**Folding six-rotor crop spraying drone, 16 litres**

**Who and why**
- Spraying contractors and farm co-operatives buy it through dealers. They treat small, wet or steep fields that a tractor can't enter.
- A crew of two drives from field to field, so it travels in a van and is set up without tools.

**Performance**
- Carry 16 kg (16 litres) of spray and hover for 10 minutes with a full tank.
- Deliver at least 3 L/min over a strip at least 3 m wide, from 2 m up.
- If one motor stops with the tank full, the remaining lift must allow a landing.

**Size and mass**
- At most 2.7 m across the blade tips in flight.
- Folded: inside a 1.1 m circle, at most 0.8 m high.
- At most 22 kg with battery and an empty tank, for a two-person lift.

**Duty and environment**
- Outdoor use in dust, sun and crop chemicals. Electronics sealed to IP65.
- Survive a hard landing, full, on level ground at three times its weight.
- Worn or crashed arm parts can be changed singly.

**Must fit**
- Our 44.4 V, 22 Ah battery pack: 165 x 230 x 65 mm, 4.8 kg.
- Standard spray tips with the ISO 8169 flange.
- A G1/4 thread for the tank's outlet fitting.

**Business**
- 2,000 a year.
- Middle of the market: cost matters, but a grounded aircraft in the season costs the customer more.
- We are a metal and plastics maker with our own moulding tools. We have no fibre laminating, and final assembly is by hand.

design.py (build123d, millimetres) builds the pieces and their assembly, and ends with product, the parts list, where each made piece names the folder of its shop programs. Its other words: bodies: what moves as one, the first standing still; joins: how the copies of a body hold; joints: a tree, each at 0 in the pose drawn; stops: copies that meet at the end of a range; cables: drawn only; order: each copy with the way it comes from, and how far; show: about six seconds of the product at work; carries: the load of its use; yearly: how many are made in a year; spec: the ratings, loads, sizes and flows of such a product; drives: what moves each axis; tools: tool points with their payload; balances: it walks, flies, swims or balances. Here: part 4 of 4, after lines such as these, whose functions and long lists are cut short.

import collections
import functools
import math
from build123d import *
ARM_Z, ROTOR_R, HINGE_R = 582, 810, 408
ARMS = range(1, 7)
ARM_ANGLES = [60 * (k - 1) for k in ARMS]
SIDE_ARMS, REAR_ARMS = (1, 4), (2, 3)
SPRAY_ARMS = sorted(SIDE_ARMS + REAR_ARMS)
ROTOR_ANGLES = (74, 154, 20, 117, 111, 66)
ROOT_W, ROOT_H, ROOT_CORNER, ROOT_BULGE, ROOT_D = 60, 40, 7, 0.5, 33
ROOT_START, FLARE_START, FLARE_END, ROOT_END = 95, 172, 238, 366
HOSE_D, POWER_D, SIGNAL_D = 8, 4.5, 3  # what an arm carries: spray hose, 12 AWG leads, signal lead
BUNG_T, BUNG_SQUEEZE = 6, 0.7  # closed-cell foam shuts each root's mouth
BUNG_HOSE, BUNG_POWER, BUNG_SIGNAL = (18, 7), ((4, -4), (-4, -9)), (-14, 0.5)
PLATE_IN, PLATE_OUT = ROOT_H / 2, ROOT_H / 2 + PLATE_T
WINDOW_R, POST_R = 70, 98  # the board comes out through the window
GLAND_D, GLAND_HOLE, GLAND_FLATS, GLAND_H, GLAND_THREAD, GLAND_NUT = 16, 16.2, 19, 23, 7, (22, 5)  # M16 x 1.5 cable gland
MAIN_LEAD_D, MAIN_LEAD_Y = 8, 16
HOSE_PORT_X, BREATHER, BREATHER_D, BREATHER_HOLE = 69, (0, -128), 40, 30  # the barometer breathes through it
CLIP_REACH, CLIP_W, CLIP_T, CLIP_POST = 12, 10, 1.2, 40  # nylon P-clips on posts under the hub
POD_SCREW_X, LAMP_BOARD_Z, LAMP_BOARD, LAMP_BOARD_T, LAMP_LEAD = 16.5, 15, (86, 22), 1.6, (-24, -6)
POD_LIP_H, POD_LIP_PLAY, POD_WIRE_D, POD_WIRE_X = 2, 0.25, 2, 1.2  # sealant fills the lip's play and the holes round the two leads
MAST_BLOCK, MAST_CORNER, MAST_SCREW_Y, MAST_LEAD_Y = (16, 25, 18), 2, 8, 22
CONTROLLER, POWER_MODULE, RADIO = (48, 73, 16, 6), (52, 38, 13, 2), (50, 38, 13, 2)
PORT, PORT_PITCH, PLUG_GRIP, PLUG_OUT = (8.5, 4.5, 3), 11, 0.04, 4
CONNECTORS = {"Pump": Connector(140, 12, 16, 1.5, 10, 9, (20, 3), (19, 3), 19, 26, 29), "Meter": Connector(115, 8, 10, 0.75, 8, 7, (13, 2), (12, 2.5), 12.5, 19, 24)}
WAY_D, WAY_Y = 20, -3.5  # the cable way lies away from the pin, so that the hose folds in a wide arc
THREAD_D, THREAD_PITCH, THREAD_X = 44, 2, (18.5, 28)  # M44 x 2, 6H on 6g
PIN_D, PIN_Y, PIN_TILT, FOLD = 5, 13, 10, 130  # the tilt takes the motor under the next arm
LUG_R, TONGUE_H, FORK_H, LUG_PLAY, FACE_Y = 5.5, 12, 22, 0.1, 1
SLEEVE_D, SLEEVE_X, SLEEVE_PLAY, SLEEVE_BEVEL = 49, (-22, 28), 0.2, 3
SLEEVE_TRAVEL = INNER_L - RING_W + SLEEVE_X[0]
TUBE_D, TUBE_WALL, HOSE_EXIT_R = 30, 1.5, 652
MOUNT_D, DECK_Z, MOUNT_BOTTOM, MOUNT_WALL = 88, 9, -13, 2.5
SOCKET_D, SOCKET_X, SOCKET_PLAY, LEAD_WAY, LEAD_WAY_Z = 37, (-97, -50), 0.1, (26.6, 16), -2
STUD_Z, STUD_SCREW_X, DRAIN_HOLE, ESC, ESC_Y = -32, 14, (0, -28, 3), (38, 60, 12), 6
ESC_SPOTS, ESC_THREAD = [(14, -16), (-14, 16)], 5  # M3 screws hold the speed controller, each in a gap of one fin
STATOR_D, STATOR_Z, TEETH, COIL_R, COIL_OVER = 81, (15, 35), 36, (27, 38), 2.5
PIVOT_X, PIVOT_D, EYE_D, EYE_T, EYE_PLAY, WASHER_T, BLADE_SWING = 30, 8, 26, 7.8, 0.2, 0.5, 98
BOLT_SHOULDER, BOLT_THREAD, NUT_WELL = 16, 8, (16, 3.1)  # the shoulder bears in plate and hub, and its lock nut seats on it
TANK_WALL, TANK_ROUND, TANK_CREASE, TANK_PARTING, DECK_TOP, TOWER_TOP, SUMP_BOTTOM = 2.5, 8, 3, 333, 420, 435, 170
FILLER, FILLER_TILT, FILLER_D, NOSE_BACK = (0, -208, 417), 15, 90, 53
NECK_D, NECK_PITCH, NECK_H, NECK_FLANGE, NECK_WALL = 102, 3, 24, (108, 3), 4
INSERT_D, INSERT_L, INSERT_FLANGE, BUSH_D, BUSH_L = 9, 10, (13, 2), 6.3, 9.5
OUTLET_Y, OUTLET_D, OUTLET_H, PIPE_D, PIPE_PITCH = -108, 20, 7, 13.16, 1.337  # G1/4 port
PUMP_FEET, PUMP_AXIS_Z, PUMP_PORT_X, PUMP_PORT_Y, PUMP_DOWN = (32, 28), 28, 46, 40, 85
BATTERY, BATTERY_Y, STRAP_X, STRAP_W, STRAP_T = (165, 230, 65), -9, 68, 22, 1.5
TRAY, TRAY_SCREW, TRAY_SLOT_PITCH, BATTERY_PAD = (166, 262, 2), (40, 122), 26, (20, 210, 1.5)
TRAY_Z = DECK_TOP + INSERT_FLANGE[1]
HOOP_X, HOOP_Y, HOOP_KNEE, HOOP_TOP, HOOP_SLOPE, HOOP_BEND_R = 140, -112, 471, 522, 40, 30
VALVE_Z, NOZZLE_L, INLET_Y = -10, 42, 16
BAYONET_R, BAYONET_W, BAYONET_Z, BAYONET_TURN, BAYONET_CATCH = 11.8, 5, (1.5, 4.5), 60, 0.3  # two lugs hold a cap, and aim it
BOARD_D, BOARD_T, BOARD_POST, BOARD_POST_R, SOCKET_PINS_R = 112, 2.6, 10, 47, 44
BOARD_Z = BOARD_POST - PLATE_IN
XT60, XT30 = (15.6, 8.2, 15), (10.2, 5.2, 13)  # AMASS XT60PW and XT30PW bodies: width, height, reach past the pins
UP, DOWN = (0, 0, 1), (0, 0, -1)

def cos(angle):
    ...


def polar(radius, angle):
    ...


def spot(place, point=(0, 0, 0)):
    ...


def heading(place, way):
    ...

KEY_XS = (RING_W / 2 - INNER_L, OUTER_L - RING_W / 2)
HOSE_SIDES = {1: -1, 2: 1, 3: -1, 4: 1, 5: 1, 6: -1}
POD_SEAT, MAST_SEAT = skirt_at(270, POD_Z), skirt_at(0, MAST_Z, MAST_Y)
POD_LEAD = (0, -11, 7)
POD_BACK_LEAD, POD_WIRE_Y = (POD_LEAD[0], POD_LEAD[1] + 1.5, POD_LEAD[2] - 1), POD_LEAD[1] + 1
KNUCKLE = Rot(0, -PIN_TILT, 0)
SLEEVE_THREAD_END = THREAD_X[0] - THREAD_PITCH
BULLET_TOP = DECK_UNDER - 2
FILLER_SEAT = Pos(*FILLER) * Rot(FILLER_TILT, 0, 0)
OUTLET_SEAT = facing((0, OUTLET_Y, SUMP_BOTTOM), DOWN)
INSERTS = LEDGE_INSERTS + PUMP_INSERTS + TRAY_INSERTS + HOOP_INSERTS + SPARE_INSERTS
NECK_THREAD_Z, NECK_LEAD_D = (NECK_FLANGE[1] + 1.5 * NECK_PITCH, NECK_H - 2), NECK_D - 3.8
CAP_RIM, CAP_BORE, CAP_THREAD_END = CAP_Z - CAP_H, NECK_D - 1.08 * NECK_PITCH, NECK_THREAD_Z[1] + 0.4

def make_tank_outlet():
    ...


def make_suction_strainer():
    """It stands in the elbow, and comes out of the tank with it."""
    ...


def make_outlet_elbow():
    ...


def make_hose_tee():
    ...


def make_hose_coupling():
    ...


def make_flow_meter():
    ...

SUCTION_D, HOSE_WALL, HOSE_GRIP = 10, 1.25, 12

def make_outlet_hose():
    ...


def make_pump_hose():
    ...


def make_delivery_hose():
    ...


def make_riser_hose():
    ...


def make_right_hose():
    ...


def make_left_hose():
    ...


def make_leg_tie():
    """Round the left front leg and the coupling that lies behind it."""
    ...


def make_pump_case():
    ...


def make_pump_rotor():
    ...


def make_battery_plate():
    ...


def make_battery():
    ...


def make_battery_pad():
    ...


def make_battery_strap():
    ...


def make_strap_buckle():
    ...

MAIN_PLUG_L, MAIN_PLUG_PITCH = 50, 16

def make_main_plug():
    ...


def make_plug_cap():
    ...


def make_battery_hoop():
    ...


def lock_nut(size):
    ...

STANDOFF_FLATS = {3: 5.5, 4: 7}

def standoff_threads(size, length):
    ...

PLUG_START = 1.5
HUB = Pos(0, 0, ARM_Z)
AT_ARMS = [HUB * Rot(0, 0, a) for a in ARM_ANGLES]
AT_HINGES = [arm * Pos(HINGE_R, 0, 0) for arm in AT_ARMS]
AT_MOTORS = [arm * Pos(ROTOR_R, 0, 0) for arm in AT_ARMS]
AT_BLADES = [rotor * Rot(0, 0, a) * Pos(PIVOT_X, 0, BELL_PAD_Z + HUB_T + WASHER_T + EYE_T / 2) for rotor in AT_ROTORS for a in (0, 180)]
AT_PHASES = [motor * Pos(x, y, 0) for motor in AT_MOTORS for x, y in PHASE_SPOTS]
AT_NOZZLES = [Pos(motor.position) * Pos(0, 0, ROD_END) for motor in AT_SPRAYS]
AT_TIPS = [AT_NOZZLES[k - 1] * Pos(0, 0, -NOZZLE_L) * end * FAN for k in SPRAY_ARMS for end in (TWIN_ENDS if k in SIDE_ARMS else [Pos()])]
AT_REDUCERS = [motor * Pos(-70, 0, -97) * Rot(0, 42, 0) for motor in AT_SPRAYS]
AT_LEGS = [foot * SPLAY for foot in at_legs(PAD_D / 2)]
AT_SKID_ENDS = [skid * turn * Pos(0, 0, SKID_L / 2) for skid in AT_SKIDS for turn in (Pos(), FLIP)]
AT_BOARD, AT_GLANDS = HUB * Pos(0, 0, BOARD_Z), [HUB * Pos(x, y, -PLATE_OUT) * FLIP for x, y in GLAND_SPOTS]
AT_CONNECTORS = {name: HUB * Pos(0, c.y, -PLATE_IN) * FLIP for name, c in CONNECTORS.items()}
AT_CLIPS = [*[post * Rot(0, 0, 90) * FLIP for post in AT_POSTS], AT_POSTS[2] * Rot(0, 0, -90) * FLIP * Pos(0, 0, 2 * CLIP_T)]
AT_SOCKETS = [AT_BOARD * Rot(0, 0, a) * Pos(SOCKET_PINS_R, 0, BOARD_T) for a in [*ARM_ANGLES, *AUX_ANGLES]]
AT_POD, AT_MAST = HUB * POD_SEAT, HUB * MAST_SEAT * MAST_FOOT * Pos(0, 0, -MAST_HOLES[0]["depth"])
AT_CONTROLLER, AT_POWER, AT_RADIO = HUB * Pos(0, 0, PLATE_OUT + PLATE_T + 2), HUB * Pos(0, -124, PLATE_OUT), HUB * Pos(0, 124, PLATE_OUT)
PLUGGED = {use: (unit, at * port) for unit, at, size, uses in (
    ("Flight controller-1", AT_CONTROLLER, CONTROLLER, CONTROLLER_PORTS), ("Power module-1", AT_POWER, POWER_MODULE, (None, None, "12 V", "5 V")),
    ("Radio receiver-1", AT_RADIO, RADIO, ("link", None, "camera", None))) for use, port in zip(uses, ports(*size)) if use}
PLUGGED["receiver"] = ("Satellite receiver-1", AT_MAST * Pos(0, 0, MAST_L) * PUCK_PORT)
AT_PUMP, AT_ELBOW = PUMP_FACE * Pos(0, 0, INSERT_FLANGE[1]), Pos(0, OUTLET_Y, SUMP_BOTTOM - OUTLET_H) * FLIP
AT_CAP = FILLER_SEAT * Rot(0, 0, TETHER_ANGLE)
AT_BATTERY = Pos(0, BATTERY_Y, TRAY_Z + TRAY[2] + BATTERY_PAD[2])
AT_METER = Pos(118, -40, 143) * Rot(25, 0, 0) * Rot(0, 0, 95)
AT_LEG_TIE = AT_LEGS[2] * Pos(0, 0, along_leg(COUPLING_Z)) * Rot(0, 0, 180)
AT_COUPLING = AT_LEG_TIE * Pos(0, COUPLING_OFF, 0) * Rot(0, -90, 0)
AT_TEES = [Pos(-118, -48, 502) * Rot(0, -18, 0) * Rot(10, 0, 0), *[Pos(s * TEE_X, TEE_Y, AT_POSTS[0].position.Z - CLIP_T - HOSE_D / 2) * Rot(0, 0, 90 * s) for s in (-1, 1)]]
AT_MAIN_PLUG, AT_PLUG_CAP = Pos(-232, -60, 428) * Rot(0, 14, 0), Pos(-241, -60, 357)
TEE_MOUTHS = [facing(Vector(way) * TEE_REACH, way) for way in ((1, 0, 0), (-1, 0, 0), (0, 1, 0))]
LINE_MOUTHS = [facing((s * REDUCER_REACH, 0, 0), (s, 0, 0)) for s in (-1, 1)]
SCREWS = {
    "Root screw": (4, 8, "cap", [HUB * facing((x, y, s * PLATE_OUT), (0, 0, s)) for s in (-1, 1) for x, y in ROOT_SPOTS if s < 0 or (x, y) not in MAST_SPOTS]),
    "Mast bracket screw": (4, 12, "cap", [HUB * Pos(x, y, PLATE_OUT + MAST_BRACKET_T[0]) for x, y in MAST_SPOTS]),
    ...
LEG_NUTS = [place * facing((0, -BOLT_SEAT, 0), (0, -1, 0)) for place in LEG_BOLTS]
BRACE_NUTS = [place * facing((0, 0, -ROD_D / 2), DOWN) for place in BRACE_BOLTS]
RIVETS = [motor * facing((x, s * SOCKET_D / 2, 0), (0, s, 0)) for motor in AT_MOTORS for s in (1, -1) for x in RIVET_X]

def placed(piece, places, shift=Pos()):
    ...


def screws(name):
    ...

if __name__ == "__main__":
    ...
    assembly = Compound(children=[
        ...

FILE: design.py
        OUTLET_SEAT * make_tank_outlet(),  # Tank outlet-1
        AT_ELBOW * make_outlet_elbow(),  # Outlet elbow-1
        Pos(0, OUTLET_Y, SUMP_BOTTOM) * make_suction_strainer(),  # Suction strainer-1
        AT_METER * make_flow_meter(),  # Flow meter-1
        Pos() * make_outlet_hose(),  # Outlet hose-1
        Pos() * make_pump_hose(),  # Pump hose-1
        Pos() * make_delivery_hose(),  # Delivery hose-1
        Pos() * make_riser_hose(),  # Riser hose-1
        Pos() * make_right_hose(),  # Right hose-1
        Pos() * make_left_hose(),  # Left hose-1
        AT_PUMP * make_pump_case(),  # Pump case-1
        AT_PUMP * make_pump_rotor(),  # Pump rotor-1
        AT_COUPLING * make_hose_coupling(),  # Hose coupling-1
        AT_LEG_TIE * make_leg_tie(),  # Leg tie-1
        *placed(make_hose_tee(), AT_TEES),  # Hose tee
        Pos(0, BATTERY_Y, TRAY_Z) * make_battery_plate(),  # Battery plate-1
        *placed(make_battery_pad(), [AT_BATTERY * Pos(s * STRAP_X, 0, -BATTERY_PAD[2]) for s in (1, -1)]),  # Battery pad
        AT_BATTERY * make_battery(),  # Battery-1
        *placed(make_battery_strap(), [AT_BATTERY * Pos(s * STRAP_X, 0, 0) for s in (1, -1)]),  # Battery strap
        *placed(make_strap_buckle(), [AT_BATTERY * Pos(s * STRAP_X, -BATTERY[1] / 2 - STRAP_T, 46) for s in (1, -1)], Rot(90, 0, 0)),  # Strap buckle
        Pos(0, HOOP_Y, 0) * make_battery_hoop(),  # Battery hoop-1
        AT_MAIN_PLUG * make_main_plug(),  # Main plug-1
        AT_PLUG_CAP * make_plug_cap(),  # Plug cap-1
        *screws("Root screw"),  # Root screw
        *screws("Mast bracket screw"),  # Mast bracket screw
        *screws("Leg socket screw"),  # Leg socket screw
        *screws("Post screw"),  # Post screw
        *screws("Clip screw"),  # Clip screw
        *screws("Board screw"),  # Board screw
        *screws("Shell screw"),  # Shell screw
        *screws("Top plate screw"),  # Top plate screw
        *screws("Deck screw"),  # Deck screw
        *screws("Canopy screw"),  # Canopy screw
        *screws("Mast screw"),  # Mast screw
        *screws("Ring screw"),  # Ring screw
        *screws("Key screw"),  # Key screw
        *screws("Mount screw"),  # Mount screw
        *screws("Motor screw"),  # Motor screw
        *screws("Cover screw"),  # Cover screw
        *screws("Controller screw"),  # Controller screw
        *screws("Hub screw"),  # Hub screw
        *screws("Stud screw"),  # Stud screw

        *screws("Leg bolt"),  # Leg bolt
        *screws("Brace bolt"),  # Brace bolt
        *screws("Bar screw"),  # Bar screw
        *screws("Tank screw"),  # Tank screw
        *placed(lock_nut(4), LEG_NUTS),  # Leg nut
        *placed(lock_nut(3), BRACE_NUTS),  # Brace nut
    ])


# ---------------------------------------------------------------- The product

def of(name, k, each=1):
    """The copies of a piece that belong to the k-th arm, leg or drop."""
    return [f"{name}-{(k - 1) * each + i + 1}" for i in range(each)]


def every(name, count, first=1):
    return [f"{name}-{i}" for i in range(first, first + count)]


def made(name, material, finish, **more):
    return {name: {"folder": name.lower().replace(" ", "_"), "material": material, "finish": finish, **more}}


def bought(name, sold_as, material, finish, grams, **more):
    return {name: {"bought": sold_as, "material": material, "finish": finish, "grams": grams, **more}}


def thread(male, d, pitch, start, end):
    return {"male": male, "d": d, "pitch": pitch, "from": list(start), "to": list(end)}


def connector(name, kind, rating, grams):
    c, socket = CONNECTORS[name], f"circular connector {kind}, panel, rear mount, {rating}, IP67"
    threads = [thread(True, c.panel_thread, c.pitch, (0, 0, 0), (0, 0, c.front)), thread(False, c.thread, 1, (0, 0, 1), (0, 0, c.front))]
    return {**bought(f"{name} socket", socket, "brass", "nickel", grams[0], threads=threads),
            **bought(f"{name} socket nut", socket, "brass", "nickel", grams[1], threads=[thread(False, c.panel_thread, c.pitch, (0, 0, 0), (0, 0, c.nut[1]))]),
            **bought(f"{name} plug", f"circular cable plug {kind}, angled, {rating}, IP67", "PA66", BLACK, grams[2], threads=[thread(True, c.thread, 1, (0, 0, PLUG_START), (0, 0, c.front))])}


def put(copies, place=Pos(), way=UP, travel=40, **more):
    return {"put": [copies] if isinstance(copies, str) else list(copies), "from": heading(place, way), "travel": travel, **more}


def driven(name, numbers):
    """One step for each run of these screws that go in the same way."""
    _, length, _, places = SCREWS[name]
    runs = {}
    for n in numbers:
        runs.setdefault(heading(places[n - 1], UP), []).append(f"{name}-{n}")
    return [put(copies, way=way, travel=length + 2) for way, copies in runs.items()]


def share(k, each):
    return range((k - 1) * each + 1, k * each + 1)


def group(name, steps, *how, **more):
    return [{"group": name, "steps": steps}, put("@" + name, *how, **more)]


def twisted(place):
    """A bayonet comes off by this turn."""
    return {"turn": {"at": spot(place), "axis": heading(place, UP), "angle": -BAYONET_TURN}}


def first(copy):
    return {"put": [copy]}


def tube_of(k):
    return f"Spray arm tube-{k}" if k in SPRAY_ARMS else f"Front arm tube-{k - 4}"


def bung_of(k):
    return tube_of(k).replace("tube", "bung")


def twin_of(k):
    return [copy for n, side in enumerate(SIDE_ARMS, 1) if side == k for copy in (f"Nozzle gasket-{len(AT_TIPS) + n}", f"Twin adapter-{n}")]


def blades_of(k):
    return of("CCW blade" if k % 2 else "CW blade", (k + 1) // 2, 2)


ALLOY, STRONG_ALLOY, EXTRUDED, DIE_CAST, NYLON = "aluminium 6061-T6", "aluminium 7075-T6", "aluminium 6063-T6", "aluminium A380", "PA6-GF30"
SHEET_ALLOY, ACETAL = "aluminium 5052-H32", "acetal (POM)"
ANODISED, COATED, BLACK, RED, HOSE = "#1b1c21 anodised aluminium", "#1e1f24 paint", "black plastic", "#f03a14 plastic", "#e6e6ec plastic"
MOTOR = "frameless outrunner motor 8120, 100 KV, 44.4 V, 2.4 N m rated, 5.5 N m peak, sensorless"
PUMP = "diaphragm pump with brushless motor and driver, 44.4 V 60 W, 5 L/min, 0.35 MPa, IP67"
RECEIVER, STRAP = "GNSS receiver with compass, 5 V 0.5 W, on its stem", "battery strap 22 mm with cam buckle"
GLAND, INSERT = "nylon cable gland M16 x 1.5 with sealing ring and lock nut, for 8 mm cable, IP68", "blind spin-weld tank insert with moulded-in knurled M4 bush"
LOCKS = {"Leg bolt": "", "Brace bolt": "", **dict.fromkeys(("Shell screw", "Canopy screw", "Mast screw"), " with nylon patch")}  # liquid thread lock cracks the shells
TIPS_OF = {1: (1, 2), 2: (3,), 3: (4,), 4: (5, 6)}

PIECES = {
    **made("Bottom plate", ALLOY, ANODISED), **made("Top plate", ALLOY, ANODISED), **made("Arm root", DIE_CAST, COATED), **made("Root collar", "rubber EPDM", "black rubber"),
    **made("Canopy", "ASA", RED), **made("Lower shell", "ASA", RED), **made("Canopy bracket", EXTRUDED, ANODISED), **made("Mast bracket", EXTRUDED, ANODISED),
    **made("Spray arm bung", "foam", "grey rubber"), **made("Front arm bung", "foam", "grey rubber"), **made("Leg pillar", EXTRUDED, ANODISED),
    **made("Controller deck", SHEET_ALLOY, ANODISED), **made("Distribution board", "FR4", "black plastic"), **made("Lamp board", "FR4", "white plastic"),
    **made("Pod housing", "ASA", BLACK), **made("Pod back", "ASA", BLACK), **made("Mast block", ALLOY, ANODISED), **made("Mast", STRONG_ALLOY, ANODISED),
    **made("Inner hinge", ALLOY, ANODISED), **made("Clamp ring", DIE_CAST, COATED),
    **made("Outer hinge", ALLOY, ANODISED, threads=[thread(True, THREAD_D, THREAD_PITCH, (THREAD_X[0], 0, 0), (THREAD_X[1], 0, 0))]),
    **made("Lock sleeve", ALLOY, ANODISED, threads=[thread(False, THREAD_D, THREAD_PITCH, (SLEEVE_X[1], 0, 0), (SLEEVE_THREAD_END, 0, 0))]),
    **made("Spray arm tube", ALLOY, ANODISED), **made("Front arm tube", ALLOY, ANODISED), **made("Motor mount", DIE_CAST, COATED), **made("Finned cover", DIE_CAST, COATED),
    **made("Motor base", ALLOY, ANODISED), **made("Motor bell", DIE_CAST, "#6f7582 paint"), **made("Motor shaft", "stainless steel 303", "stainless steel"),
    **made("Propeller hub", ALLOY, ANODISED), **made("Propeller plate", ALLOY, "aluminium"),
    **made("CCW blade", NYLON, "#9aa3b4 plastic"), **made("CW blade", NYLON, "#9aa3b4 plastic"),
    **made("Tube stud", NYLON, BLACK), **made("Flexible joint", "silicone", "black rubber"), **made("Drop rod", ALLOY, ANODISED),
    **made("Nozzle cap", ACETAL, "#12a37a plastic"),  # a UV-stabilised grade; its bayonet ledges keep the gasket squeezed
    **made("Leg socket", DIE_CAST, COATED), **made("Tank clamp", DIE_CAST, COATED), **made("Brace tee", DIE_CAST, COATED), **made("Skid tee", DIE_CAST, COATED),
    **made("Front leg", ALLOY, ANODISED), **made("Rear leg", ALLOY, ANODISED), **made("Skid", ALLOY, ANODISED), **made("Cross brace", ALLOY, ANODISED),
    **made("Skid sleeve", "foam", "#55575e rubber"), **made("Tank bar", ALLOY, ANODISED),
    **made("Tank", "HDPE", "#eceef4 plastic"), **made("Cap gasket", "rubber EPDM", "black rubber"), **made("Vent plug", "silicone", "#dfe8f6 plastic"),
    **made("Filler neck", "HDPE", "#eceef4 plastic", threads=[thread(True, NECK_D, NECK_PITCH, (0, 0, NECK_THREAD_Z[1]), (0, 0, NECK_THREAD_Z[0]))]),
    **made("Filler cap", "PP", "#2f74e0 plastic", threads=[thread(False, NECK_D, NECK_PITCH, (0, 0, CAP_RIM), (0, 0, CAP_THREAD_END))]),
    **made("Battery plate", ALLOY, ANODISED), **made("Battery hoop", "aluminium 6061-T4", ANODISED),
    **{name: {"bought": f"{'ISO4762' if head == 'cap' else 'ISO7380'} M{size}x{length}" + LOCKS.get(name, " with thread lock"), "finish": "stainless steel"}
       for name, (size, length, head, _) in SCREWS.items()},
    "Pod screw": {"bought": "TAPPING 2.9x25"}, "Leg nut": {"bought": "ISO10511 M4"}, "Brace nut": {"bought": "ISO10511 M3"},
    "Blade nut": {"bought": "ISO7040 M6"}, "Deck nut": {"bought": "CLINCH M3"},
    **bought("Hinge pin", f"coiled spring pin ISO 8748 {PIN_D} x {FORK_H}, heavy duty, stainless steel", "stainless steel 420", "stainless steel", 2),
    "Bearing outer ring": {"bought": "BEARING 6901"}, "Bearing inner ring": {"bought": "BEARING 6901"},
    **bought("Wave washer", "wave spring washer 12 x 18 x 0.2, for 12 mm shaft, 25 N", "spring steel", "bright steel", 0.22, flexible=True),
    **bought("Plate seal", "bead of MS polymer sealant", "rubber", "grey rubber", 1.3),
    **bought("Pod seal", "bead of MS polymer sealant", "rubber", "grey rubber", 0.2), **bought("Lead seal", "plug of MS polymer sealant", "rubber", "grey rubber", 0.2),
    **bought("Seam gasket", "closed-cell foam gasket, formed in place", "foam", "grey rubber", 0.1),
    **bought("Breather", "self-adhesive membrane vent on a polyester backing, 40 mm, IP67, 3.3 L/min a cm2 at 70 mbar", "PET", "white plastic", 0.5),
    **bought("Sleeve seal", "O-ring 35.5 x 1.5", "rubber EPDM", "black rubber", 0.25), **bought("Lens seal", "O-ring 12 x 1.5", "rubber EPDM", "black rubber", 0.1),
    **bought("Friction ring", "O-ring 14 x 3, 60 Shore A", "rubber EPDM", "black rubber", 0.45),
    **{name: {"bought": f"hexagon standoff M{size} x {length}, female-female, {STANDOFF_FLATS[size]} across flats, aluminium", "material": "aluminium", "finish": "aluminium", "grams": grams,
              "threads": [thread(False, size, pitch, *ends) for ends in standoff_threads(size, length)]}
       for name, size, pitch, length, grams in (("Frame standoff", 3, 0.5, ROOT_H, 2.7), ("Board standoff", 3, 0.5, BOARD_POST, 0.7), ("Clip post", 4, 0.7, CLIP_POST, 4))},
    **bought("P-clip", "nylon P-clip 8 mm, 10 wide, M4, black", "PA6", BLACK, 0.75, flexible=True),
    **bought("Lead gland", GLAND, "PA6", BLACK, 6.4, threads=[thread(True, GLAND_D, 1.5, (0, 0, 0), (0, 0, -GLAND_THREAD))]),
    **bought("Gland nut", GLAND, "PA6", BLACK, 1.3, threads=[thread(False, GLAND_D, 1.5, (0, 0, 0), (0, 0, GLAND_NUT[1]))]),
    **connector("Pump", "M12 A, 4 pins", "250 V, 4 A", (19.9, 2.8, 22.8)), **connector("Meter", "M8 A, 3 pins", "60 V, 3 A", (5.7, 1, 5.9)),
    **bought("Mast grommet", "split rubber grommet for a 10 mm hole, 10 x 3, 2.5 mm panel", "rubber", "black rubber", 0.7, flexible=True),
    **bought("Hub grommet", "rubber grommet for a 12 mm hole, 12 x 8, 2 mm panel", "rubber", "black rubber", 0.9, flexible=True),
    **bought("Phase grommet", "silicone grommet for a 7 mm hole, 7 x 4.5, 2.5 mm panel", "silicone", "black rubber", 0.3, flexible=True),
    **bought("Tube grommet", "rubber grommet for a 14 mm hole, 14 x 10, 1.5 mm panel", "rubber", "black rubber", 1, flexible=True),
    **bought("Blind rivet", "blind rivet 3.2 x 8, dome, aluminium, grip 3.5 to 5", "aluminium AlMg3.5", "aluminium", 0.4, set=True),
    **bought("Circlip", "shaft circlip DIN 471 12 x 1, groove 11.5 x 1.1", "spring steel", "blackened spring steel", 0.5, flexible=True),
    **bought("Blade bolt", "shoulder screw 8 x 16, M6 x 8, low head", "stainless steel", "blackened steel", 11, threads=[thread(True, 6, 1, (0, 0, 0), (0, 0, -BOLT_THREAD))]),
    **bought("Friction washer", "nylon friction washer 8.2 x 22 x 0.5", "PA6", "white plastic", 0.2),
    **bought("Motor stator", MOTOR, "electrical steel", "steel", 270), **bought("Motor winding", MOTOR, "copper", "copper", 130), **bought("Motor rotor", MOTOR, "steel", COATED, 140),
    **bought("Speed controller", "brushless speed controller ESC, field-oriented, 44.4 V 80 A, potted, IP67, two M3 threads in its base", "aluminium", "blackened steel", 65,
             threads=[thread(False, 3, 0.5, (x, y, 0), (x, y, ESC_THREAD)) for x, y in ESC_SPOTS]),
    **bought("Arm socket", "XT60PW board socket, 60 A", "PA6", "yellow plastic", 4), **bought("Arm plug", "XT60 plug, 60 A", "PA6", "yellow plastic", 4),
    **bought("Aux socket", "XT30PW board socket, 15 A", "PA6", "yellow plastic", 1.5), **bought("Aux plug", "XT30 plug, 15 A", "PA6", "yellow plastic", 1.5),
    **bought("Arm fuse", "surface-mount fuse 60 A, 75 V DC, breaks 1500 A", "FR4", "white plastic", 1),
    **bought("Phase plug", "insulated bullet plug 4 mm, 70 A", "brass", BLACK, 1.2), **bought("Signal plug", "keyed latching signal plug with seal, 3 A", "PA66", BLACK, 0.3),
    **bought("Foam pad", "double-sided damping foam pad 44 x 66 x 2", "foam", "grey rubber", 1),
    **bought("Flight controller", "crop spraying flight controller with IMU and barometer, 5 V 3 W", "aluminium", "dark grey paint", 87),
    **bought("Power module", "power module, 44.4 V in, 5 V 3 A and switched 12 V 1 A out", "aluminium", "blackened steel", 41),
    **bought("Radio receiver", "radio control and video link receiver, 2.4 GHz, 5 V 2 W", "ABS", BLACK, 30),
    **bought("Satellite receiver", RECEIVER, "ABS", "white plastic", 34), **bought("Receiver stem", RECEIVER, "ABS", BLACK, 4),
    **bought("Camera", "FPV camera module 19 x 19 with M12 lens, 5 V 1 W", "ABS", BLACK, 9), **bought("Lamp lens", "LED collimator lens 15 mm, 30 degrees", "acrylic", "#e8e8dc plastic", 1.5),
    **bought("Nozzle body", "sprayer nozzle body with anti-drip valve, 6 mm inlet, bayonet outlet", "PA6", BLACK, 26), **bought("Twin adapter", "twin nozzle adapter, bayonet", "PP", BLACK, 14),
    **bought("Spray tip", "flat fan spray tip 80-015, ISO 8169 flange, 8 across flats", "acetal", "#12a37a plastic", 1.2),
    **bought("Nozzle gasket", "flat nozzle cap gasket 18.5 x 10 x 2, 50 Shore A", "rubber EPDM", "black rubber", 0.4), **bought("Tip strainer", "tip strainer, 100 mesh (0.15 mm)", "PP", "#12a37a plastic", 0.5),
    **bought("Filler basket", "filler basket 92 mm, 50 mesh (0.3 mm)", "PP", "white plastic", 16), **bought("Suction strainer", "suction strainer 10.5 x 26, 50 mesh (0.3 mm)", "PP", "white plastic", 1),
    **bought("Vent valve", "press-in duckbill check valve 4.4 mm, opens at 5 mbar", "rubber FKM", "black rubber", 0.2),
    **bought("Cable tie", "cable tie 2.5 x 100, nylon, 80 N, UV-stabilised", "PA66", BLACK, 0.25, flexible=True),
    **bought("Leg tie", "cable tie 2.5 x 140, nylon, 80 N, UV-stabilised", "PA66", BLACK, 0.35, flexible=True),
    **bought("Hose tee", "push-in tee, 8 mm tube, 10 bar", "PBT", BLACK, 12), **bought("Hose reducer", "push-in reducer, 8 to 6 mm tube, 10 bar", "PBT", BLACK, 6),
    **bought("Hose coupling", "push-in coupling, 8 mm tube, 10 bar", "PBT", BLACK, 7),
    **bought("Outlet elbow", "push-in elbow G1/4, 10 mm tube, 10 bar", "PBT", BLACK, 16, threads=[thread(True, PIPE_D, PIPE_PITCH, (0, 0, 0), (0, 0, -7))]),
    **bought("Tank outlet", "spin-weld tank outlet G1/4", "HDPE", "#eceef4 plastic", 3.3, threads=[thread(False, PIPE_D, PIPE_PITCH, (0, 0, OUTLET_H), (0, 0, -TANK_WALL))]),
    **bought("Tank insert", INSERT, "HDPE", "#eceef4 plastic", 0.5),
    **bought("Insert bush", INSERT, "stainless steel", "stainless steel", 1.4, threads=[thread(False, 4, 0.7, (0, 0, INSERT_FLANGE[1]), (0, 0, INSERT_FLANGE[1] - BUSH_L))]),
    **bought("Tank pad", "self-adhesive anti-slip rubber strip 12 x 2, 184 long", "rubber", "black rubber", 5),
    **{f"{name} hose": {"bought": f"polyurethane tube {d} x {d - 2 * HOSE_WALL}, 10 bar, cut to length", "material": "TPU", "finish": HOSE, "grams": grams, "flexible": True, "tube": d}
       for name, d, grams in (("Outlet", SUCTION_D, 7), ("Pump", SUCTION_D, 7), ("Delivery", HOSE_D, 10), ("Riser", HOSE_D, 4), ("Right", HOSE_D, 6.5), ("Left", HOSE_D, 2.5))},
    **bought("Flow meter", "turbine flow meter, 0.3 to 8 L/min, 5 V, 10 mm tube", "PP", "#dcdce8 plastic", 35),
    **bought("Pump case", PUMP, "PP", BLACK, 300), **bought("Pump rotor", PUMP, "steel", "steel", 88),
    **bought("Battery", "lithium polymer battery pack 12S, 44.4 V 22 Ah, with protection board and thermistor", "PC", "#d5d8ee plastic", 4800),
    **bought("Battery pad", "self-adhesive anti-slip rubber strip 20 x 1.5, 210 long", "rubber", "black rubber", 7),
    **bought("Battery strap", STRAP, "fabric", "#a9acb0 plastic", 14), **bought("Strap buckle", STRAP, "acetal", "#6b7178 plastic", 5),
    **bought("Main plug", "keyed anti-spark plug pair with 10 mm contacts, 180 A, 400 A for seconds", "PA6", BLACK, 65),
    **bought("Plug cap", "dust cap for the main plug, on a cord", "rubber", "black rubber", 6),
    **bought("Skid plug", "rubber end plug for 18 x 1.5 tube", "rubber", "black rubber", 1.5),
}

HOSE_ENDS = {"Outlet hose-1": ("Outlet elbow-1", "Flow meter-1"), "Pump hose-1": ("Flow meter-1", "Pump case-1"), "Delivery hose-1": ("Pump case-1", "Hose coupling-1"),
             "Riser hose-1": ("Hose coupling-1", "Hose tee-1"), "Right hose-1": ("Hose tee-2", "Hose tee-3"), "Left hose-1": ("Hose tee-1", "Hose tee-2")}
BODIES = {"frame": [], "pump rotor": ["Pump rotor-1"], "filler cap": ["Filler cap-1", "Cap gasket-1", "Vent plug-1", "Vent valve-1"]}
# "glue" is foam tape under the avionics and the strips' own adhesive under the pads; elsewhere it is epoxy
# The speed controllers are screwed down on thermal grease, which isn't drawn
# The bearings' outer rings are pressed in with retaining compound; the inner rings are a light push fit between wave washer and circlip
# A strap's "tie" is its cam buckle
JOINS = [["Foam pad-1", "Controller deck-1", "glue"], ["Flight controller-1", "Foam pad-1", "glue"], ["Power module-1", "Top plate-1", "glue"],
         ["Radio receiver-1", "Top plate-1", "glue"], ["Camera-1", "Lamp board-1", "glue"], ["Mast-1", "Mast block-1", "glue"], ["Receiver stem-1", "Mast-1", "glue"],
         ["Filler neck-1", "Tank-1", "weld"], ["Tank outlet-1", "Tank-1", "weld"], ["Vent plug-1", "Filler cap-1", "press"], ["Vent valve-1", "Vent plug-1", "press"],
         ["Cap gasket-1", "Filler cap-1", "press"], ["Lens seal-1", "Camera-1", "press"], *[[f"Tank pad-{n}", f"Tank bar-{n}", "glue"] for n in (1, 2)],
         *[[lens, "Pod housing-1", "glue"] for lens in every("Lamp lens", 2)], *[[stud, "Battery hoop-1", "glue"] for stud in every("Tube stud", 2, 5)],
         *[[insert, "Tank-1", "weld"] for insert in every("Tank insert", len(INSERTS))],
         *[[f"{kind} socket-{n}", "Distribution board-1", "solder"] for kind, count in (("Arm", 6), ("Aux", 2)) for n in range(1, count + 1)],
         *[[fuse, "Distribution board-1", "solder"] for fuse in every("Arm fuse", 6)],
         *[[f"{kind} plug-{n}", f"{kind} socket-{n}", "press"] for kind, count in (("Arm", 6), ("Aux", 2)) for n in range(1, count + 1)],
         *[[hose, fitting, "press"] for hose, ends in HOSE_ENDS.items() for fitting in ends], *[[pad, "Battery plate-1", "glue"] for pad in every("Battery pad", 2)],
         *[[f"Signal plug-{n}", unit, "press"] for n, (unit, _) in enumerate(PLUGGED.values(), 1)], *[[nut, "Top plate-1", "press"] for nut in every("Deck nut", 4)],
         *[[bead, held, "glue"] for bead in every("Plate seal", 6) for held in ("Bottom plate-1", "Lower shell-1")], *[[gasket, "Canopy-1", "glue"] for gasket in every("Seam gasket", 6)],
         *[["Pod seal-1", held, "glue"] for held in ("Pod housing-1", "Pod back-1")], *[["Lead seal-1", held, "glue"] for held in ("Canopy-1", "Pod back-1")],
         ["Breather-1", "Bottom plate-1", "glue"], ["Filler basket-1", "Filler neck-1", "rests"], ["Suction strainer-1", "Outlet elbow-1", "press"],
         *[[clip, "Right hose-1", "clamp"] for clip in every("P-clip", 2)], *[["Leg tie-1", held, "tie"] for held in ("Front leg-2", "Hose coupling-1")],
         *[[strap, "Battery plate-1", "tie"] for strap in every("Battery strap", 2)],
         *[[f"Skid {end}-{n}", f"Skid-{(n + 1) // 2}", "press"] for end in ("sleeve", "plug") for n in range(1, 5)]]
JOINTS = [{"name": "pump", "type": "hinge", "on": "frame", "moves": "pump rotor", "at": spot(AT_PUMP, (0, 0, PUMP_AXIS_Z)), "axis": heading(AT_PUMP, (0, 1, 0))},
          {"name": "filler cap", "type": "screw", "on": "frame", "moves": "filler cap", "at": FILLER, "axis": heading(FILLER_SEAT, UP), "pitch": NECK_PITCH,
           "range": [0, 360 * math.ceil((NECK_H - CAP_RIM) / NECK_PITCH)], "comes_out": True, "holds_by": ["Cap gasket-1", "Filler neck-1"]}]
DRIVES = [{"joint": "pump", "by": ["Pump case-1", "Pump rotor-1"], "rated": 0.15, "peak": 0.3, "speed": 18000}]
STOPS, FOLDED, BLADES_IN, UNLOCKED = [], {}, {}, {}
# A lock sleeve is a union nut: it screws off the outer half, then slides back along the inner half. Its joint lists turn and slide apart
# The coiled pin drags with about 2.5 N m, where the arm's weight gives 0.9, or 1.9 when carried 30 degrees aslant: an unlocked arm stays where it is put.
SLEEVE_TURNS = 360 * math.ceil((THREAD_X[1] - THREAD_X[0]) / THREAD_PITCH)

for k, hinge, motor in zip(ARMS, AT_HINGES, AT_MOTORS):
    arm, rotor, sleeve = f"arm {k}", f"rotor {k}", f"sleeve {k}"
    inner, outer, (root_ring, tube_ring) = f"Inner hinge-{k}", f"Outer hinge-{k}", of("Clamp ring", k, 2)
    BODIES[sleeve] = of("Lock sleeve", k)
    BODIES[arm] = [outer, tube_ring, tube_of(k), f"Ring screw-{2 * k}", *of("Key screw", 2 * k, 2), *[copy for name, each in (
        ("Hinge pin", 1), ("Motor mount", 1), ("Mount screw", 2), ("Blind rivet", 4), ("Finned cover", 1), ("Cover screw", 4), ("Speed controller", 1), ("Controller screw", 2), ("Motor base", 1),
        ("Motor screw", 4), ("Motor stator", 1), ("Motor winding", 1), ("Phase grommet", 3), ("Phase plug", 3), ("Bearing outer ring", 2)) for copy in of(name, k, each)]]
    BODIES[rotor] = [copy for name, each in (("Motor rotor", 1), ("Motor bell", 1), ("Motor shaft", 1), ("Circlip", 1), ("Bearing inner ring", 2), ("Propeller hub", 1),
                                             ("Propeller plate", 1), ("Hub screw", 4), ("Blade bolt", 2), ("Blade nut", 2), ("Friction washer", 4), ("Wave washer", 1)) for copy in of(name, k, each)]
    JOINS += [[inner, f"Arm root-{k}", "clamp"], [outer, tube_of(k), "clamp"], [root_ring, inner, "clamp"], [tube_ring, outer, "clamp"], [f"Hinge pin-{k}", outer, "press"],
              [f"Motor mount-{k}", tube_of(k), "clamp"], [f"Motor stator-{k}", f"Motor base-{k}", "glue"],
              [f"Motor rotor-{k}", f"Motor bell-{k}", "glue"], [f"Motor shaft-{k}", f"Motor bell-{k}", "press"], [bung_of(k), f"Arm root-{k}", "press"],
              *[[plug, f"Speed controller-{k}", "press"] for plug in of("Phase plug", k, 3)],
              *[[ring, f"Motor base-{k}", "press"] for ring in of("Bearing outer ring", k, 2)], *[[ring, f"Motor shaft-{k}", "press"] for ring in of("Bearing inner ring", k, 2)]]
    if k in SPRAY_ARMS:
        BODIES[arm] += [f"{name}-{k}" for name in ("Tube grommet", "Tube stud", "Flexible joint", "Drop rod", "Nozzle body", "Hose reducer")] + of("Stud screw", k, 2) + of("Cable tie", k, 2)
        BODIES[arm] += [f"{name}-{n}" for name in ("Nozzle gasket", "Tip strainer", "Spray tip", "Nozzle cap") for n in TIPS_OF[k]] + twin_of(k)
        outlets = [f"Nozzle body-{k}", *twin_of(k)[1:]]
        JOINS += [[f"Nozzle cap-{n}", outlets[-1], "snap"] for n in TIPS_OF[k]] + [[twin, outlets[0], "snap"] for twin in outlets[1:]]
        JOINS += [[f"Nozzle gasket-{n}", f"{held}-{n}", "press"] for n in TIPS_OF[k] for held in ("Tip strainer", "Nozzle cap")] + ([[*twin_of(k), "press"]] if k in SIDE_ARMS else [])
        JOINS += [[tie, f"Flexible joint-{k}", "tie"] for tie in of("Cable tie", k, 2)]
        JOINS += [[f"Flexible joint-{k}", f"{held}-{k}", "press"] for held in ("Tube stud", "Drop rod")] + [[f"Nozzle body-{k}", f"Drop rod-{k}", "glue"]]
    # For folding, the propeller hub is turned across the arm and both blades are laid back over the tube, leading edges facing the same way.
    parked = {rotor: (ARM_ANGLES[k - 1] + 90 - ROTOR_ANGLES[k - 1] + 90) % 180 - 90}
    toward = 1 if round((ROTOR_ANGLES[k - 1] + parked[rotor] - ARM_ANGLES[k - 1]) / 90) % 4 == 1 else -1
    for n, (side, swing) in enumerate((("a", 86 * toward), ("b", -86 * toward))):
        name, at = f"blade {k}{side}", AT_BLADES[2 * k - 2 + n]
        BODIES[name], parked[name] = [blades_of(k)[n], of("Friction ring", k, 2)[n]], swing
        JOINTS.append({"name": name, "type": "hinge", "on": rotor, "moves": name, "at": spot(at), "axis": UP, "range": [-BLADE_SWING, BLADE_SWING],
                       "holds_by": [of("Friction ring", k, 2)[n], of("Friction washer", k, 4)[2 * n + 1]]})
        STOPS += [{"joint": name, "at": s * BLADE_SWING, "between": [blades_of(k)[n], f"Propeller hub-{k}"]} for s in (1, -1)]
    JOINTS[-2:-2] = [
        {"name": sleeve, "type": "turn-slide", "on": "frame", "moves": sleeve, "at": spot(hinge), "axis": heading(hinge, (-1, 0, 0)), "range": {"slide": [0, SLEEVE_TRAVEL], "turn": [0, SLEEVE_TURNS]},
         "holds_by": [f"Sleeve seal-{k}", f"Lock sleeve-{k}"]},
        {"name": f"fold {k}", "type": "hinge", "on": "frame", "moves": arm, "at": spot(hinge, (0, PIN_Y, 0)), "axis": heading(hinge * KNUCKLE, UP), "range": [0, FOLD],
         "after": {f"{sleeve}.slide": SLEEVE_TRAVEL, **parked}, "holds_by": [f"Hinge pin-{k}", inner]},
        {"name": rotor, "type": "hinge", "on": arm, "moves": rotor, "at": spot(motor), "axis": UP}]
    STOPS += [{"joint": f"fold {k}", "at": at, "between": [inner, outer]} for at in (0, FOLD)]
    DRIVES.append({"joint": rotor, "by": [f"Motor stator-{k}", f"Motor rotor-{k}"], "rated": 2.4, "peak": 5.5, "speed": 24900})
    BLADES_IN |= parked
    UNLOCKED |= {f"{sleeve}.slide": SLEEVE_TRAVEL, f"{sleeve}.turn": SLEEVE_TURNS}
    FOLDED |= {f"fold {k}": FOLD}


def lead(d, finish, *points):
    """A cable or hose through (body, frame, point, direction)."""
    return {"d": d, "finish": finish, "through": [[body, spot(place, point), heading(place, Vector(way).normalized())] for body, place, point, way in points]}


def on(body, place, *points):
    return [(body, place, point, way) for point, way in points]


def mouth(place, out=False, body="frame", depth=12):
    """A hose's end in a push-in mouth that faces along the frame's z."""
    return [(body, place, (0, 0, -depth), UP if out else DOWN)]


def plugged(use, out=True):
    """A lead's end in the back of its signal plug."""
    return [("frame", PLUGGED[use][1], (PLUG_OUT, 0, 0), X if out else BACK)]


X, Y, BACK, AHEAD = (1, 0, 0), (0, 1, 0), (-1, 0, 0), (0, -1, 0)
WORLD, WIRE, POLES = Pos(), "black rubber", ((1, "red rubber"), (-1, "black rubber"))

# Supply rails
#   44.4 V, 19 A in hover and 54 A at full throttle, each: J2 to J7, each behind a 60 A fuse, XT60, 12 AWG to the six speed controllers.
#   Phases, 25 A at rated torque and 58 A at the peak: three 12 AWG tails on each winding, each in its grommet, with bullet plugs.
#   44.4 V, 1.4 A and 2.5 A at the start: J8 behind a 4 A fuse that breaks 1500 A, XT30, M12 connector, to the pump's own driver.
#   44.4 V, 0.5 A: J9 behind a like fuse, XT30, to the power module.
#   5 V, 3 A: power module to the flight controller, which feeds satellite receiver, flow meter and radio, and the radio the camera.   12 V, 1 A: power module to the lamp board.
# Signals: flight controller to each speed controller and to the pump (pulse width); flow meter (M8 connector), satellite receiver and radio to the flight controller; camera to the radio.
# The radio disarms the motors; there are no brakes, encoders or stop button.
# Waves in each root, as (radius, offset), give the length that the fold takes: 21 to 32 for the leads and 37 for the hose, which folds at a radius of 27
LEAD_WAVE, HOSE_WAVE = ((138, -20), (182, 18)), ((149, -23), (194, 11))
HOSE_FOLD_Y = WAY_Y - WAY_D / 2 + HOSE_D / 2 + 1
CABLES = []
for k, arm, motor in zip(ARMS, AT_ARMS, AT_MOTORS):
    body, right, side = f"arm {k}", 1 if cos(ARM_ANGLES[k - 1]) > 0 else -1, HOSE_SIDES[k]
    plug_z, esc_z = BOARD_Z + BOARD_T + XT60[1] / 2, MOUNT_BOTTOM + 8

    def in_root(y, z, wave):
        crests, points = [(ROOT_START + BUNG_T, y), *wave], [((x, side * y, z), X) for x in (ROOT_START, ROOT_START + BUNG_T)]
        for (x0, u0), (x, u) in zip(crests, crests[1:]):
            slant = 2 * math.degrees(math.atan2(side * (u - u0), x - x0))
            points += [(((x0 + x) / 2, side * (u0 + u) / 2, z), (*polar(1, slant), 0)), ((x, side * u, z), X)]
        return on("frame", arm, *points)

    def in_hinge(y, z):
        return on("frame", arm, ((HINGE_R - 30, y, z), X)) + on(body, arm, ((HINGE_R + 30, y, z), X))

    for (s, colour), (y, z) in zip(POLES, BUNG_POWER[::side]):
        CABLES.append(lead(POWER_D, colour, *on("frame", arm, ((SOCKET_PINS_R + XT60[2] + 9.5, 3.6 * s, plug_z), X)), *in_root(y, z, LEAD_WAVE),
                           *on("frame", arm, ((FLARE_END, 0, z), X)), *in_hinge(0, z + 6.5), *on(body, arm, *[((HOSE_EXIT_R + x, 9.5 * s, -2), X) for x in (-60, 10)]),
                           *on(body, motor, ((SOCKET_X[1] - 6, 2.6 * s, -4.5), X), ((-ESC[0] / 2, 2.6 * s, esc_z), X))))
    port_y = PLUGGED[body][1].position.Y
    CABLES.append(lead(SIGNAL_D, "white rubber", *plugged(body), *on("frame", HUB, ((right * 44, 1.4 * port_y, PLATE_IN), (0.3 * right, port_y / 40, -1))),
                       *in_root(*BUNG_SIGNAL, LEAD_WAVE), *on("frame", arm, ((FLARE_END, 6, BUNG_SIGNAL[1]), X)), *in_hinge(-2, 6.5),
                       *on(body, arm, ((HOSE_EXIT_R - 60, 7, 7), X), ((HOSE_EXIT_R, 7, 7), X)), *on(body, motor, ((SOCKET_X[1] - 6, 0, 1), X), ((-ESC[0] / 2, 0, esc_z + 2.5), X))))
    for phase in AT_PHASES[3 * k - 3:3 * k]:
        CABLES.append(lead(POWER_D, WIRE, *on(body, phase, ((0, 0, BULLET_TOP), UP), ((0, 0, STATOR_Z[0] - COIL_OVER), UP))))
    if k in SPRAY_ARMS:
        y, reducer = side * BUNG_HOSE[0], AT_REDUCERS[k - 1]
        tee, end = {1: (2, 1), 2: (2, 0), 3: (1, 1), 4: (0, 0)}[k]
        inward = [((right * 80, 99, AT_TEES[tee].position.Z), (-right, -0.25, 0))] if k in REAR_ARMS else []
        CABLES.append(lead(HOSE_D, HOSE, *mouth(AT_TEES[tee] * TEE_MOUTHS[end], True), *mouth(AT_TEES[tee] * TEE_MOUTHS[end], True, depth=0), *on("frame", WORLD, *inward),
                           *on("frame", arm, ((HOSE_PORT_X, y, -PLATE_OUT - 2), UP), ((HOSE_PORT_X, y, -PLATE_IN), UP)), *in_root(*BUNG_HOSE, HOSE_WAVE),
                           *on("frame", arm, ((FLARE_END - 6, -4, 6), X), ((HINGE_R + KEY_XS[0], -5, 4), X)), *in_hinge(HOSE_FOLD_Y, 0),
                           *on(body, arm, ((HINGE_R + 75, -6, 6.5), X), ((HOSE_EXIT_R - 32, 0, 9), X), ((HOSE_EXIT_R, 0, -TUBE_D / 2), (0.25, 0, -1))), *mouth(reducer * LINE_MOUTHS[0], body=body)))
        round_rod = [((-15 * right, 2, 70), (0, 0.6, -1))] if k in REAR_ARMS else []
        CABLES.append(lead(6, HOSE, *mouth(reducer * LINE_MOUTHS[1], True, body), *on(body, AT_NOZZLES[k - 1], *round_rod, ((0, INLET_Y, 34), DOWN), ((0, INLET_Y, 12), DOWN))))

for (s, colour), gland, clip in zip(POLES, AT_GLANDS, AT_CLIPS[2:]):
    pole, eye = s * MAIN_PLUG_PITCH / 2, Pos(*spot(clip, (CLIP_REACH, 0, CLIP_T + MAIN_LEAD_D / 2)))
    CABLES.append(lead(MAIN_LEAD_D, colour, *on("frame", AT_BOARD, ((0, s * MAIN_LEAD_Y, 0), DOWN)), *on("frame", gland, ((0, 0, GLAND_H), UP)),
                       *on("frame", eye, ((31, 2 * s, -5), BACK), ((0, 0, 0), BACK)),
                       *on("frame", WORLD, ((-118, 4.5 * s - 2, 496), (-1, 0, -0.3)), ((-175, 4.5 * s - 20, 486), (-1, -0.6, 0))),
                       *on("frame", AT_MAIN_PLUG, ((-pole, 0, MAIN_PLUG_L / 2), DOWN))))
    CABLES.append(lead(MAIN_LEAD_D, colour, *on("frame", AT_MAIN_PLUG, ((-pole, 0, -MAIN_PLUG_L / 2), DOWN)), *on("frame", WORLD, ((-240 - pole, -28, 372), Y), ((-205, 12 + 5 * s, 425), (0.6, 0.1, 0.8))),
                       *on("frame", AT_BATTERY, ((-BATTERY[0] / 2, 21 + 5 * s, 32), X))))
AUX_END = ((SOCKET_PINS_R + XT30[2] + 9.5), BOARD_Z + BOARD_T + XT30[1] / 2)


def into_socket(name, x=0):
    return on("frame", AT_CONNECTORS[name], ((x, 0, -CONNECTORS[name].tail), UP))


def behind_tank(name, y):
    """From a plug under the hub down behind the tank, to one side of the battery's way out."""
    c = CONNECTORS[name]
    return on("frame", AT_CONNECTORS[name], ((c.arm, 0, PLUG_START + c.turn), X)) + on("frame", WORLD, ((104, y, 470), DOWN), ((104, y + 2, 380), DOWN))


CABLES += [
    lead(1.5, WIRE, *on("frame", AT_MAIN_PLUG, ((-13.5, -2, -MAIN_PLUG_L / 2), DOWN)), *on("frame", AT_PLUG_CAP, ((0, 0, 17), DOWN))),
    lead(4, WIRE, *on("frame", HUB, ((0, AUX_END[0], AUX_END[1]), Y), ((8, POST_R, 2), Y), ((4, 123, 6), Y)), *into_socket("Pump", 2)),
    lead(SIGNAL_D, WIRE, *plugged("pump"), *on("frame", HUB, ((-42, 40, PLATE_IN), (0, 0.6, -1)), ((-9, POST_R, 4), Y), ((-4, 125, 4), Y)), *into_socket("Pump", -2)),
    lead(3, WIRE, *plugged("meter"), *on("frame", HUB, ((44, 36, PLATE_IN), (0, 0.6, -1)), ((14, 84, 15), (-0.5, 1, 0))), *into_socket("Meter")),
    lead(5, WIRE, *behind_tank("Pump", 149), *on("frame", WORLD, ((50, 156, 322), BACK)), *on("frame", AT_PUMP, ((0, -61, PUMP_AXIS_Z), Y))),
    lead(3.5, WIRE, *behind_tank("Meter", 144), *on("frame", WORLD, ((125, 115, 275), (0.3, -1, -0.5)), ((142, -14, 212), (-0.4, -0.2, -1))), *on("frame", AT_METER, ((0, 0, 12), DOWN))),
    lead(4, WIRE, *on("frame", HUB, ((0, -AUX_END[0], AUX_END[1]), AHEAD), ((17, -84, 2), (1, 0, 0.5)), ((40, -56, 12), (0.3, 1, 0.3)), ((46, -42, 28), UP), ((46, -58, 43), AHEAD)),
         *on("frame", AT_POWER, ((14, POWER_MODULE[1] / 2, 8), AHEAD))),
    lead(3, WIRE, *plugged("5 V"), *on("frame", HUB, ((-56, -72, 34), Y)), *plugged("power", False)),
    lead(3, WIRE, *plugged("link"), *on("frame", HUB, ((56, 72, 34), AHEAD)), *plugged("radio", False)),
    lead(SIGNAL_D, WIRE, *plugged("receiver"), *on("frame", AT_MAST, ((8, 0, 55), DOWN), ((20, -5, 18), DOWN)), *on("frame", HUB * MAST_SEAT, ((MAST_LEAD_Y, 0, 2), DOWN), ((MAST_LEAD_Y, 0, -8), DOWN)),
         *plugged("satellite", False)),
    lead(POD_WIRE_D, WIRE, *plugged("12 V"), *on("frame", HUB, ((-36, -143, 28), (0.5, -0.8, 0)), ((-10, -160, 21), (0.7, 0, -0.7))),
         *on("frame", AT_POD, ((-POD_WIRE_X, POD_WIRE_Y, -1), UP), ((-9, -12, 8), (-1, 0, 0.2)), ((*LAMP_LEAD, LAMP_BOARD_Z), UP))),
    lead(POD_WIRE_D, WIRE, *plugged("camera"), *on("frame", HUB, ((-64, 0, 42), AHEAD), ((-20, -135, 42), (0.6, -1, 0)), ((0, -159.5, 26), DOWN)),
         *on("frame", AT_POD, ((POD_WIRE_X, POD_WIRE_Y, -1), UP), ((POD_WIRE_X, POD_LEAD[1] + 3, LAMP_BOARD_Z - 10), UP))),
]


def bolted(bolts, kind="Leg"):
    nuts = LEG_NUTS if kind == "Leg" else BRACE_NUTS
    return [step for n in bolts for step in (*driven(f"{kind} bolt", [n]), put(f"{kind} nut-{n}", nuts[n - 1], UP, 10))]


def signal_plugs(*numbers):
    return [put(f"Signal plug-{n}", port, X, 6) for n, (_, port) in enumerate(PLUGGED.values(), 1) if n in numbers]

def hub_steps():
    floor = [first("Bottom plate-1"), put(every("Hub grommet", 4), travel=8), put([*every("Lead gland", 2), "Breather-1"], way=DOWN), put(every("Gland nut", 2)),
             put([f"{name} socket-1" for name in CONNECTORS]), put([f"{name} socket nut-1" for name in CONNECTORS], way=DOWN),
             put(every("Board standoff", 4)), *driven("Board screw", share(1, 4)), put(every("Clip post", 3), way=DOWN), *driven("Post screw", share(1, 3)),
             *group("board", [first("Distribution board-1"), put(every("Arm socket", 6) + every("Aux socket", 2) + every("Arm fuse", 6))]), *driven("Board screw", share(2, 4))]
    top = [first("Top plate-1"), put(every("Deck nut", 4) + every("Canopy bracket", 4), way=DOWN), *driven("Top plate screw", share(1, 4))]
    return [*floor, *[step for k in ARMS for step in group(f"arm {k}", arm_steps(k), travel=60)], *driven("Root screw", share(1, 36)),
            *[put(plug, at, X, 10) for plug, at in zip(every("Arm plug", 6) + every("Aux plug", 2), AT_SOCKETS)],
            put("Lower shell-1", way=DOWN, travel=80), put(every("Frame standoff", 6), travel=50), *driven("Shell screw", share(1, 6)), {"put": every("Plate seal", 6), "in_place": "poured"},
            put(every("Leg pillar", 4), travel=50), *group("top", top), *driven("Root screw", range(37, 71)), *driven("Top plate screw", range(5, 11)),
            put(every("Leg socket", 4), way=DOWN), *driven("Leg socket screw", share(1, 12)), put(["Mast bracket-1", "Controller deck-1"]), *driven("Mast bracket screw", (1, 2)),
            *driven("Deck screw", share(1, 4)), put(["Foam pad-1", "Power module-1", "Radio receiver-1"]), put("Flight controller-1"), *signal_plugs(*range(1, len(PLUGGED)))]


def gear_steps():
    """Each side's legs go in as one frame. The brace goes between its tees low on the legs, where they stand wider apart, and slides up with them."""
    steps = []
    for n in (1, 2):
        leg = AT_LEGS[2 * n - 1]
        frame = [first(f"Tank bar-{n}"), put(of("Tank clamp", n, 2), way=DOWN), *driven("Bar screw", share(n, 2)), put(f"Tank pad-{n}"),
                 put([f"Front leg-{n}", f"Rear leg-{n}"], leg, DOWN, 290), *bolted(share(n + 2, 2)), put(f"Brace tee-{n}", leg, DOWN, 110)]
        steps += group(f"legs {n}", frame, leg, DOWN) + bolted(share(n, 2))
    lowered = {f"Brace tee-{n}": heading(AT_LEGS[2 * n - 1], (0, 0, -72)) for n in (1, 2)}
    steps += [put("Cross brace-1", way=AHEAD, aside=lowered), *bolted((1, 2), "Brace"), *bolted((9, 10))]
    for n in (1, 2):
        ends = [(end, AT_SKID_ENDS[end - 1], 2 * n + 1 - (end - 2 * n + 2)) for end in share(n, 2)]
        steps += group(f"skid {n}", [first(f"Skid-{n}"), *[put(f"Skid tee-{tee}", at, UP, 260) for _, at, tee in ends], *bolted([10 + tee for *_, tee in ends]),
                                     *[put(f"Skid {name}-{end}", at, UP, 150) for name in ("sleeve", "plug") for end, at, _ in ends]], AT_LEGS[2 * n - 1], DOWN, 50)
    return steps + bolted(range(15, 19))


def arm_steps(k):
    """An arm is built on the bench from the motor inward: tube, hinge, root and bung are each slipped over the controller's leads and the hose.
    The shaft is pushed through the upper bearing against a tube anvil, which reaches the inner ring through the empty lower seat. The lower bearing follows,
    on a drift that bears on both its rings, with the base screwed to the press's nest by its four M4 and the shaft's head backed: no balls carry a pressing force."""
    hinge, motor = AT_HINGES[k - 1], AT_MOTORS[k - 1]
    (root_ring, tube_ring), outers, inners = of("Clamp ring", k, 2), of("Bearing outer ring", k, 2), of("Bearing inner ring", k, 2)
    joint = [first(f"Inner hinge-{k}"), put(f"Sleeve seal-{k}", hinge, BACK, 80), put(f"Outer hinge-{k}", hinge * KNUCKLE, X), put(f"Hinge pin-{k}", hinge * KNUCKLE, UP),
             put(f"Lock sleeve-{k}", hinge, BACK, 125), put(root_ring, hinge, BACK, 20), put(tube_ring, hinge, X, 20)]
    bell = [first(f"Motor bell-{k}"), put(f"Motor shaft-{k}", travel=50), put(f"Motor rotor-{k}", way=DOWN), put(f"Wave washer-{k}", way=DOWN)]
    drive = [first(f"Motor base-{k}"), put([outers[1], inners[1]]), put([f"Motor stator-{k}", f"Motor winding-{k}"]), *group(f"bell {k}", bell, travel=50),
             put([outers[0], inners[0]], way=DOWN), put(f"Circlip-{k}", way=DOWN, travel=10)]
    return [first(f"Motor mount-{k}"), put(of("Phase grommet", k, 3), travel=8), *group(f"motor {k}", drive), *driven("Motor screw", share(k, 4)), put(of("Phase plug", k, 3), way=DOWN),
            *group(f"controller {k}", [first(f"Finned cover-{k}"), put(f"Speed controller-{k}"), *driven("Controller screw", share(k, 2))], way=DOWN), *driven("Cover screw", share(k, 4)),
            put(tube_of(k), motor, BACK, 60), *driven("Mount screw", share(k, 2)), *[put(f"Blind rivet-{n}", RIVETS[n - 1], UP, 12) for n in share(k, 4)],
            *([put(f"Tube grommet-{k}", way=DOWN, travel=12)] if k in SPRAY_ARMS else []), *group(f"hinge {k}", joint, hinge, BACK, 60),
            *group(f"root {k}", [first(f"Arm root-{k}"), put(f"Root collar-{k}", hinge, X, 220)], hinge, BACK, 60),
            *driven("Key screw", share(k, 4)), *driven("Ring screw", share(k, 2)), put(bung_of(k), hinge, BACK, 12)]


def drop_steps(k):
    steps = [put(f"Tube stud-{k}", way=DOWN), *driven("Stud screw", share(k, 2)), *[put(f"{name}-{k}", way=DOWN) for name in ("Flexible joint", "Drop rod", "Nozzle body", "Hose reducer")],
             {"put": of("Cable tie", k, 2), "in_place": "tied"}]
    if k in SIDE_ARMS:
        gasket, twin = twin_of(k)
        steps += group(f"twin {k}", [first(twin), put(gasket)], way=DOWN, **twisted(AT_NOZZLES[k - 1]))
    for n in TIPS_OF[k]:
        at = AT_TIPS[n - 1]
        steps += group(f"nozzle {n}", [first(f"Nozzle cap-{n}"), *[put(f"{name}-{n}", at) for name in ("Spray tip", "Tip strainer", "Nozzle gasket")]], at, DOWN, 20, **twisted(at))
    return steps


def propeller_steps(k):
    washers = of("Friction washer", k, 4)
    propeller = [first(f"Propeller hub-{k}"), put(washers[::2]), put(blades_of(k)), put(of("Friction ring", k, 2)), put(washers[1::2]),
                 put(f"Propeller plate-{k}"), put(of("Blade bolt", k, 2)), put(of("Blade nut", k, 2), way=DOWN, travel=12)]
    return [*group(f"propeller {k}", propeller), *driven("Hub screw", share(k, 4))]


def tank_steps():
    tank = [first("Tank-1"), *[put([f"Tank insert-{n}", f"Insert bush-{n}"], at, UP, 15) for n, at in enumerate(INSERTS, 1)], put("Filler neck-1", FILLER_SEAT), put("Tank outlet-1", way=DOWN),
            *group("elbow", [first("Outlet elbow-1"), put("Suction strainer-1")], way=DOWN), put("Filler basket-1", FILLER_SEAT, UP, 90),
            put(["Pump case-1", "Pump rotor-1"], AT_PUMP), *driven("Tank screw", share(2, 4)),
            put("Battery plate-1"), *driven("Tank screw", share(3, 4)), put(every("Battery pad", 2)),
            *group("hoop", [first("Battery hoop-1"), put(every("Tube stud", 2, 5), way=DOWN)]), *driven("Stud screw", share(3, 4)),
            *group("cap", [first("Filler cap-1"), put("Cap gasket-1", AT_CAP, DOWN), put("Vent plug-1", AT_CAP), put("Vent valve-1", AT_CAP, DOWN)], AT_CAP)]
    return [{"group": "tank", "steps": tank}, {"put": ["@tank"], "path": [[0, 0, 3], [0, -400, 0]]}, *driven("Tank screw", share(1, 4)), put("Flow meter-1", way=X), put("Hose coupling-1", way=BACK),
            {"put": ["Leg tie-1"], "in_place": "tied"}, put("Hose tee-1", way=BACK, travel=120), put(every("Hose tee", 2, 2), way=Y, travel=140), {"put": list(HOSE_ENDS), "in_place": "threaded"},
            {"put": every("P-clip", 3), "in_place": "opened"}, {"put": ["P-clip-4"], "in_place": "opened"}, *driven("Clip screw", share(1, 3)),
            put([f"{name} plug-1" for name in CONNECTORS], way=DOWN, travel=12)]


def closing_steps():
    """The receiver's lead is fed out through its bare hole as the canopy goes on; the split grommet follows, and the lead is plugged into the receiver last."""
    pod = [first("Pod housing-1"), put([*every("Lamp lens", 2), "Lens seal-1"], AT_POD, DOWN),
           *group("camera", [first("Lamp board-1"), put("Camera-1", AT_POD, DOWN)], AT_POD, DOWN), {"put": ["Pod seal-1"], "in_place": "poured"}, put("Pod back-1", AT_POD, DOWN)]
    canopy = [first("Canopy-1"), {"put": every("Seam gasket", 6), "in_place": "poured"}, *group("pod", pod, AT_POD), put(every("Pod screw", 2), AT_POD, DOWN, 27),
              {"put": ["Lead seal-1"], "in_place": "poured"}]
    mast = [first("Mast block-1"), put("Mast-1"), put(["Receiver stem-1", "Satellite receiver-1"])]
    return [*group("canopy", canopy, travel=80), *driven("Canopy screw", share(1, 4)), put("Mast grommet-1", HUB * MAST_SEAT, UP, 8),
            *group("mast", mast, HUB * MAST_SEAT), *driven("Mast screw", (1, 2)), *signal_plugs(len(PLUGGED)), {"put": ["Battery-1"], "path": [[0, 0, 3], [0, 300, 0]]},
            {"put": every("Battery strap", 2), "in_place": "threaded"}, put(every("Strap buckle", 2), way=AHEAD, travel=8), put(["Main plug-1", "Plug cap-1"], way=BACK)]


SPIN = {f"rotor {k}": 1440 if k % 2 else -1440 for k in ARMS}

product = {
    "name": "Six-rotor folding crop spraying drone, 16 L",
    "yearly": 2000,
    "pieces": PIECES,
    "bodies": BODIES,
    "joins": JOINS,
    "joints": JOINTS,
    "stops": STOPS,
    "drives": DRIVES,
    "tools": [{"on": "Tank-1", "at": [0, 0, TANK_PARTING], "payload_kg": 16}],
    "balances": True,
    "cables": CABLES,  # the knife cuts by which bungs and the split grommet go over their leads aren't drawn
    "order": [*hub_steps(), *gear_steps(), *[step for k in SPRAY_ARMS for step in drop_steps(k)], *tank_steps(), *closing_steps(), *[step for k in ARMS for step in propeller_steps(k)]],
    "show": [{"move": {**SPIN, "pump": 2160}, "seconds": 3, "steady": True},
             {"move": {**{name: SPIN.get(name, 0) + at for name, at in BLADES_IN.items()}, **UNLOCKED}, "seconds": 1},
             {"move": FOLDED, "seconds": 1.5}, {"move": dict.fromkeys(FOLDED, 0), "seconds": 1.5}],
    "carries": [{"on": ["Tank-1"], "newtons": 160}],
    # IP65: gasket, collars, bungs, sealant, glands and grommets shut the hub above its bottom plate, and it breathes through a membrane. Loads: a rotor's full thrust.
    "spec": {"grams": 19800, "volts": 44.4, "watts": 4500, "run_hours": 0.167, "ip": 65, "use": "outdoor", "rpm": 2850,
             "flows": [{"of": "water", "bar": 0, "in": spot(FILLER_SEAT, (0, 0, -20)), "out": spot(AT_COUPLING), "bore": 5},
                       {"of": "water", "bar": 3.5, "in": spot(AT_NOZZLES[1], (0, INLET_Y, 6)), "out": spot(AT_TIPS[2], (0, 0, -6)), "bore": 3}],
             "loads": [{"on": f"Motor mount-{k}", "newtons": 132, "way": UP, "at": spot(AT_MOTORS[k - 1], (0, 0, DECK_Z))} for k in (1, 5)],
             "mates": [["Tank outlet-1", "G1/4"]]},
}
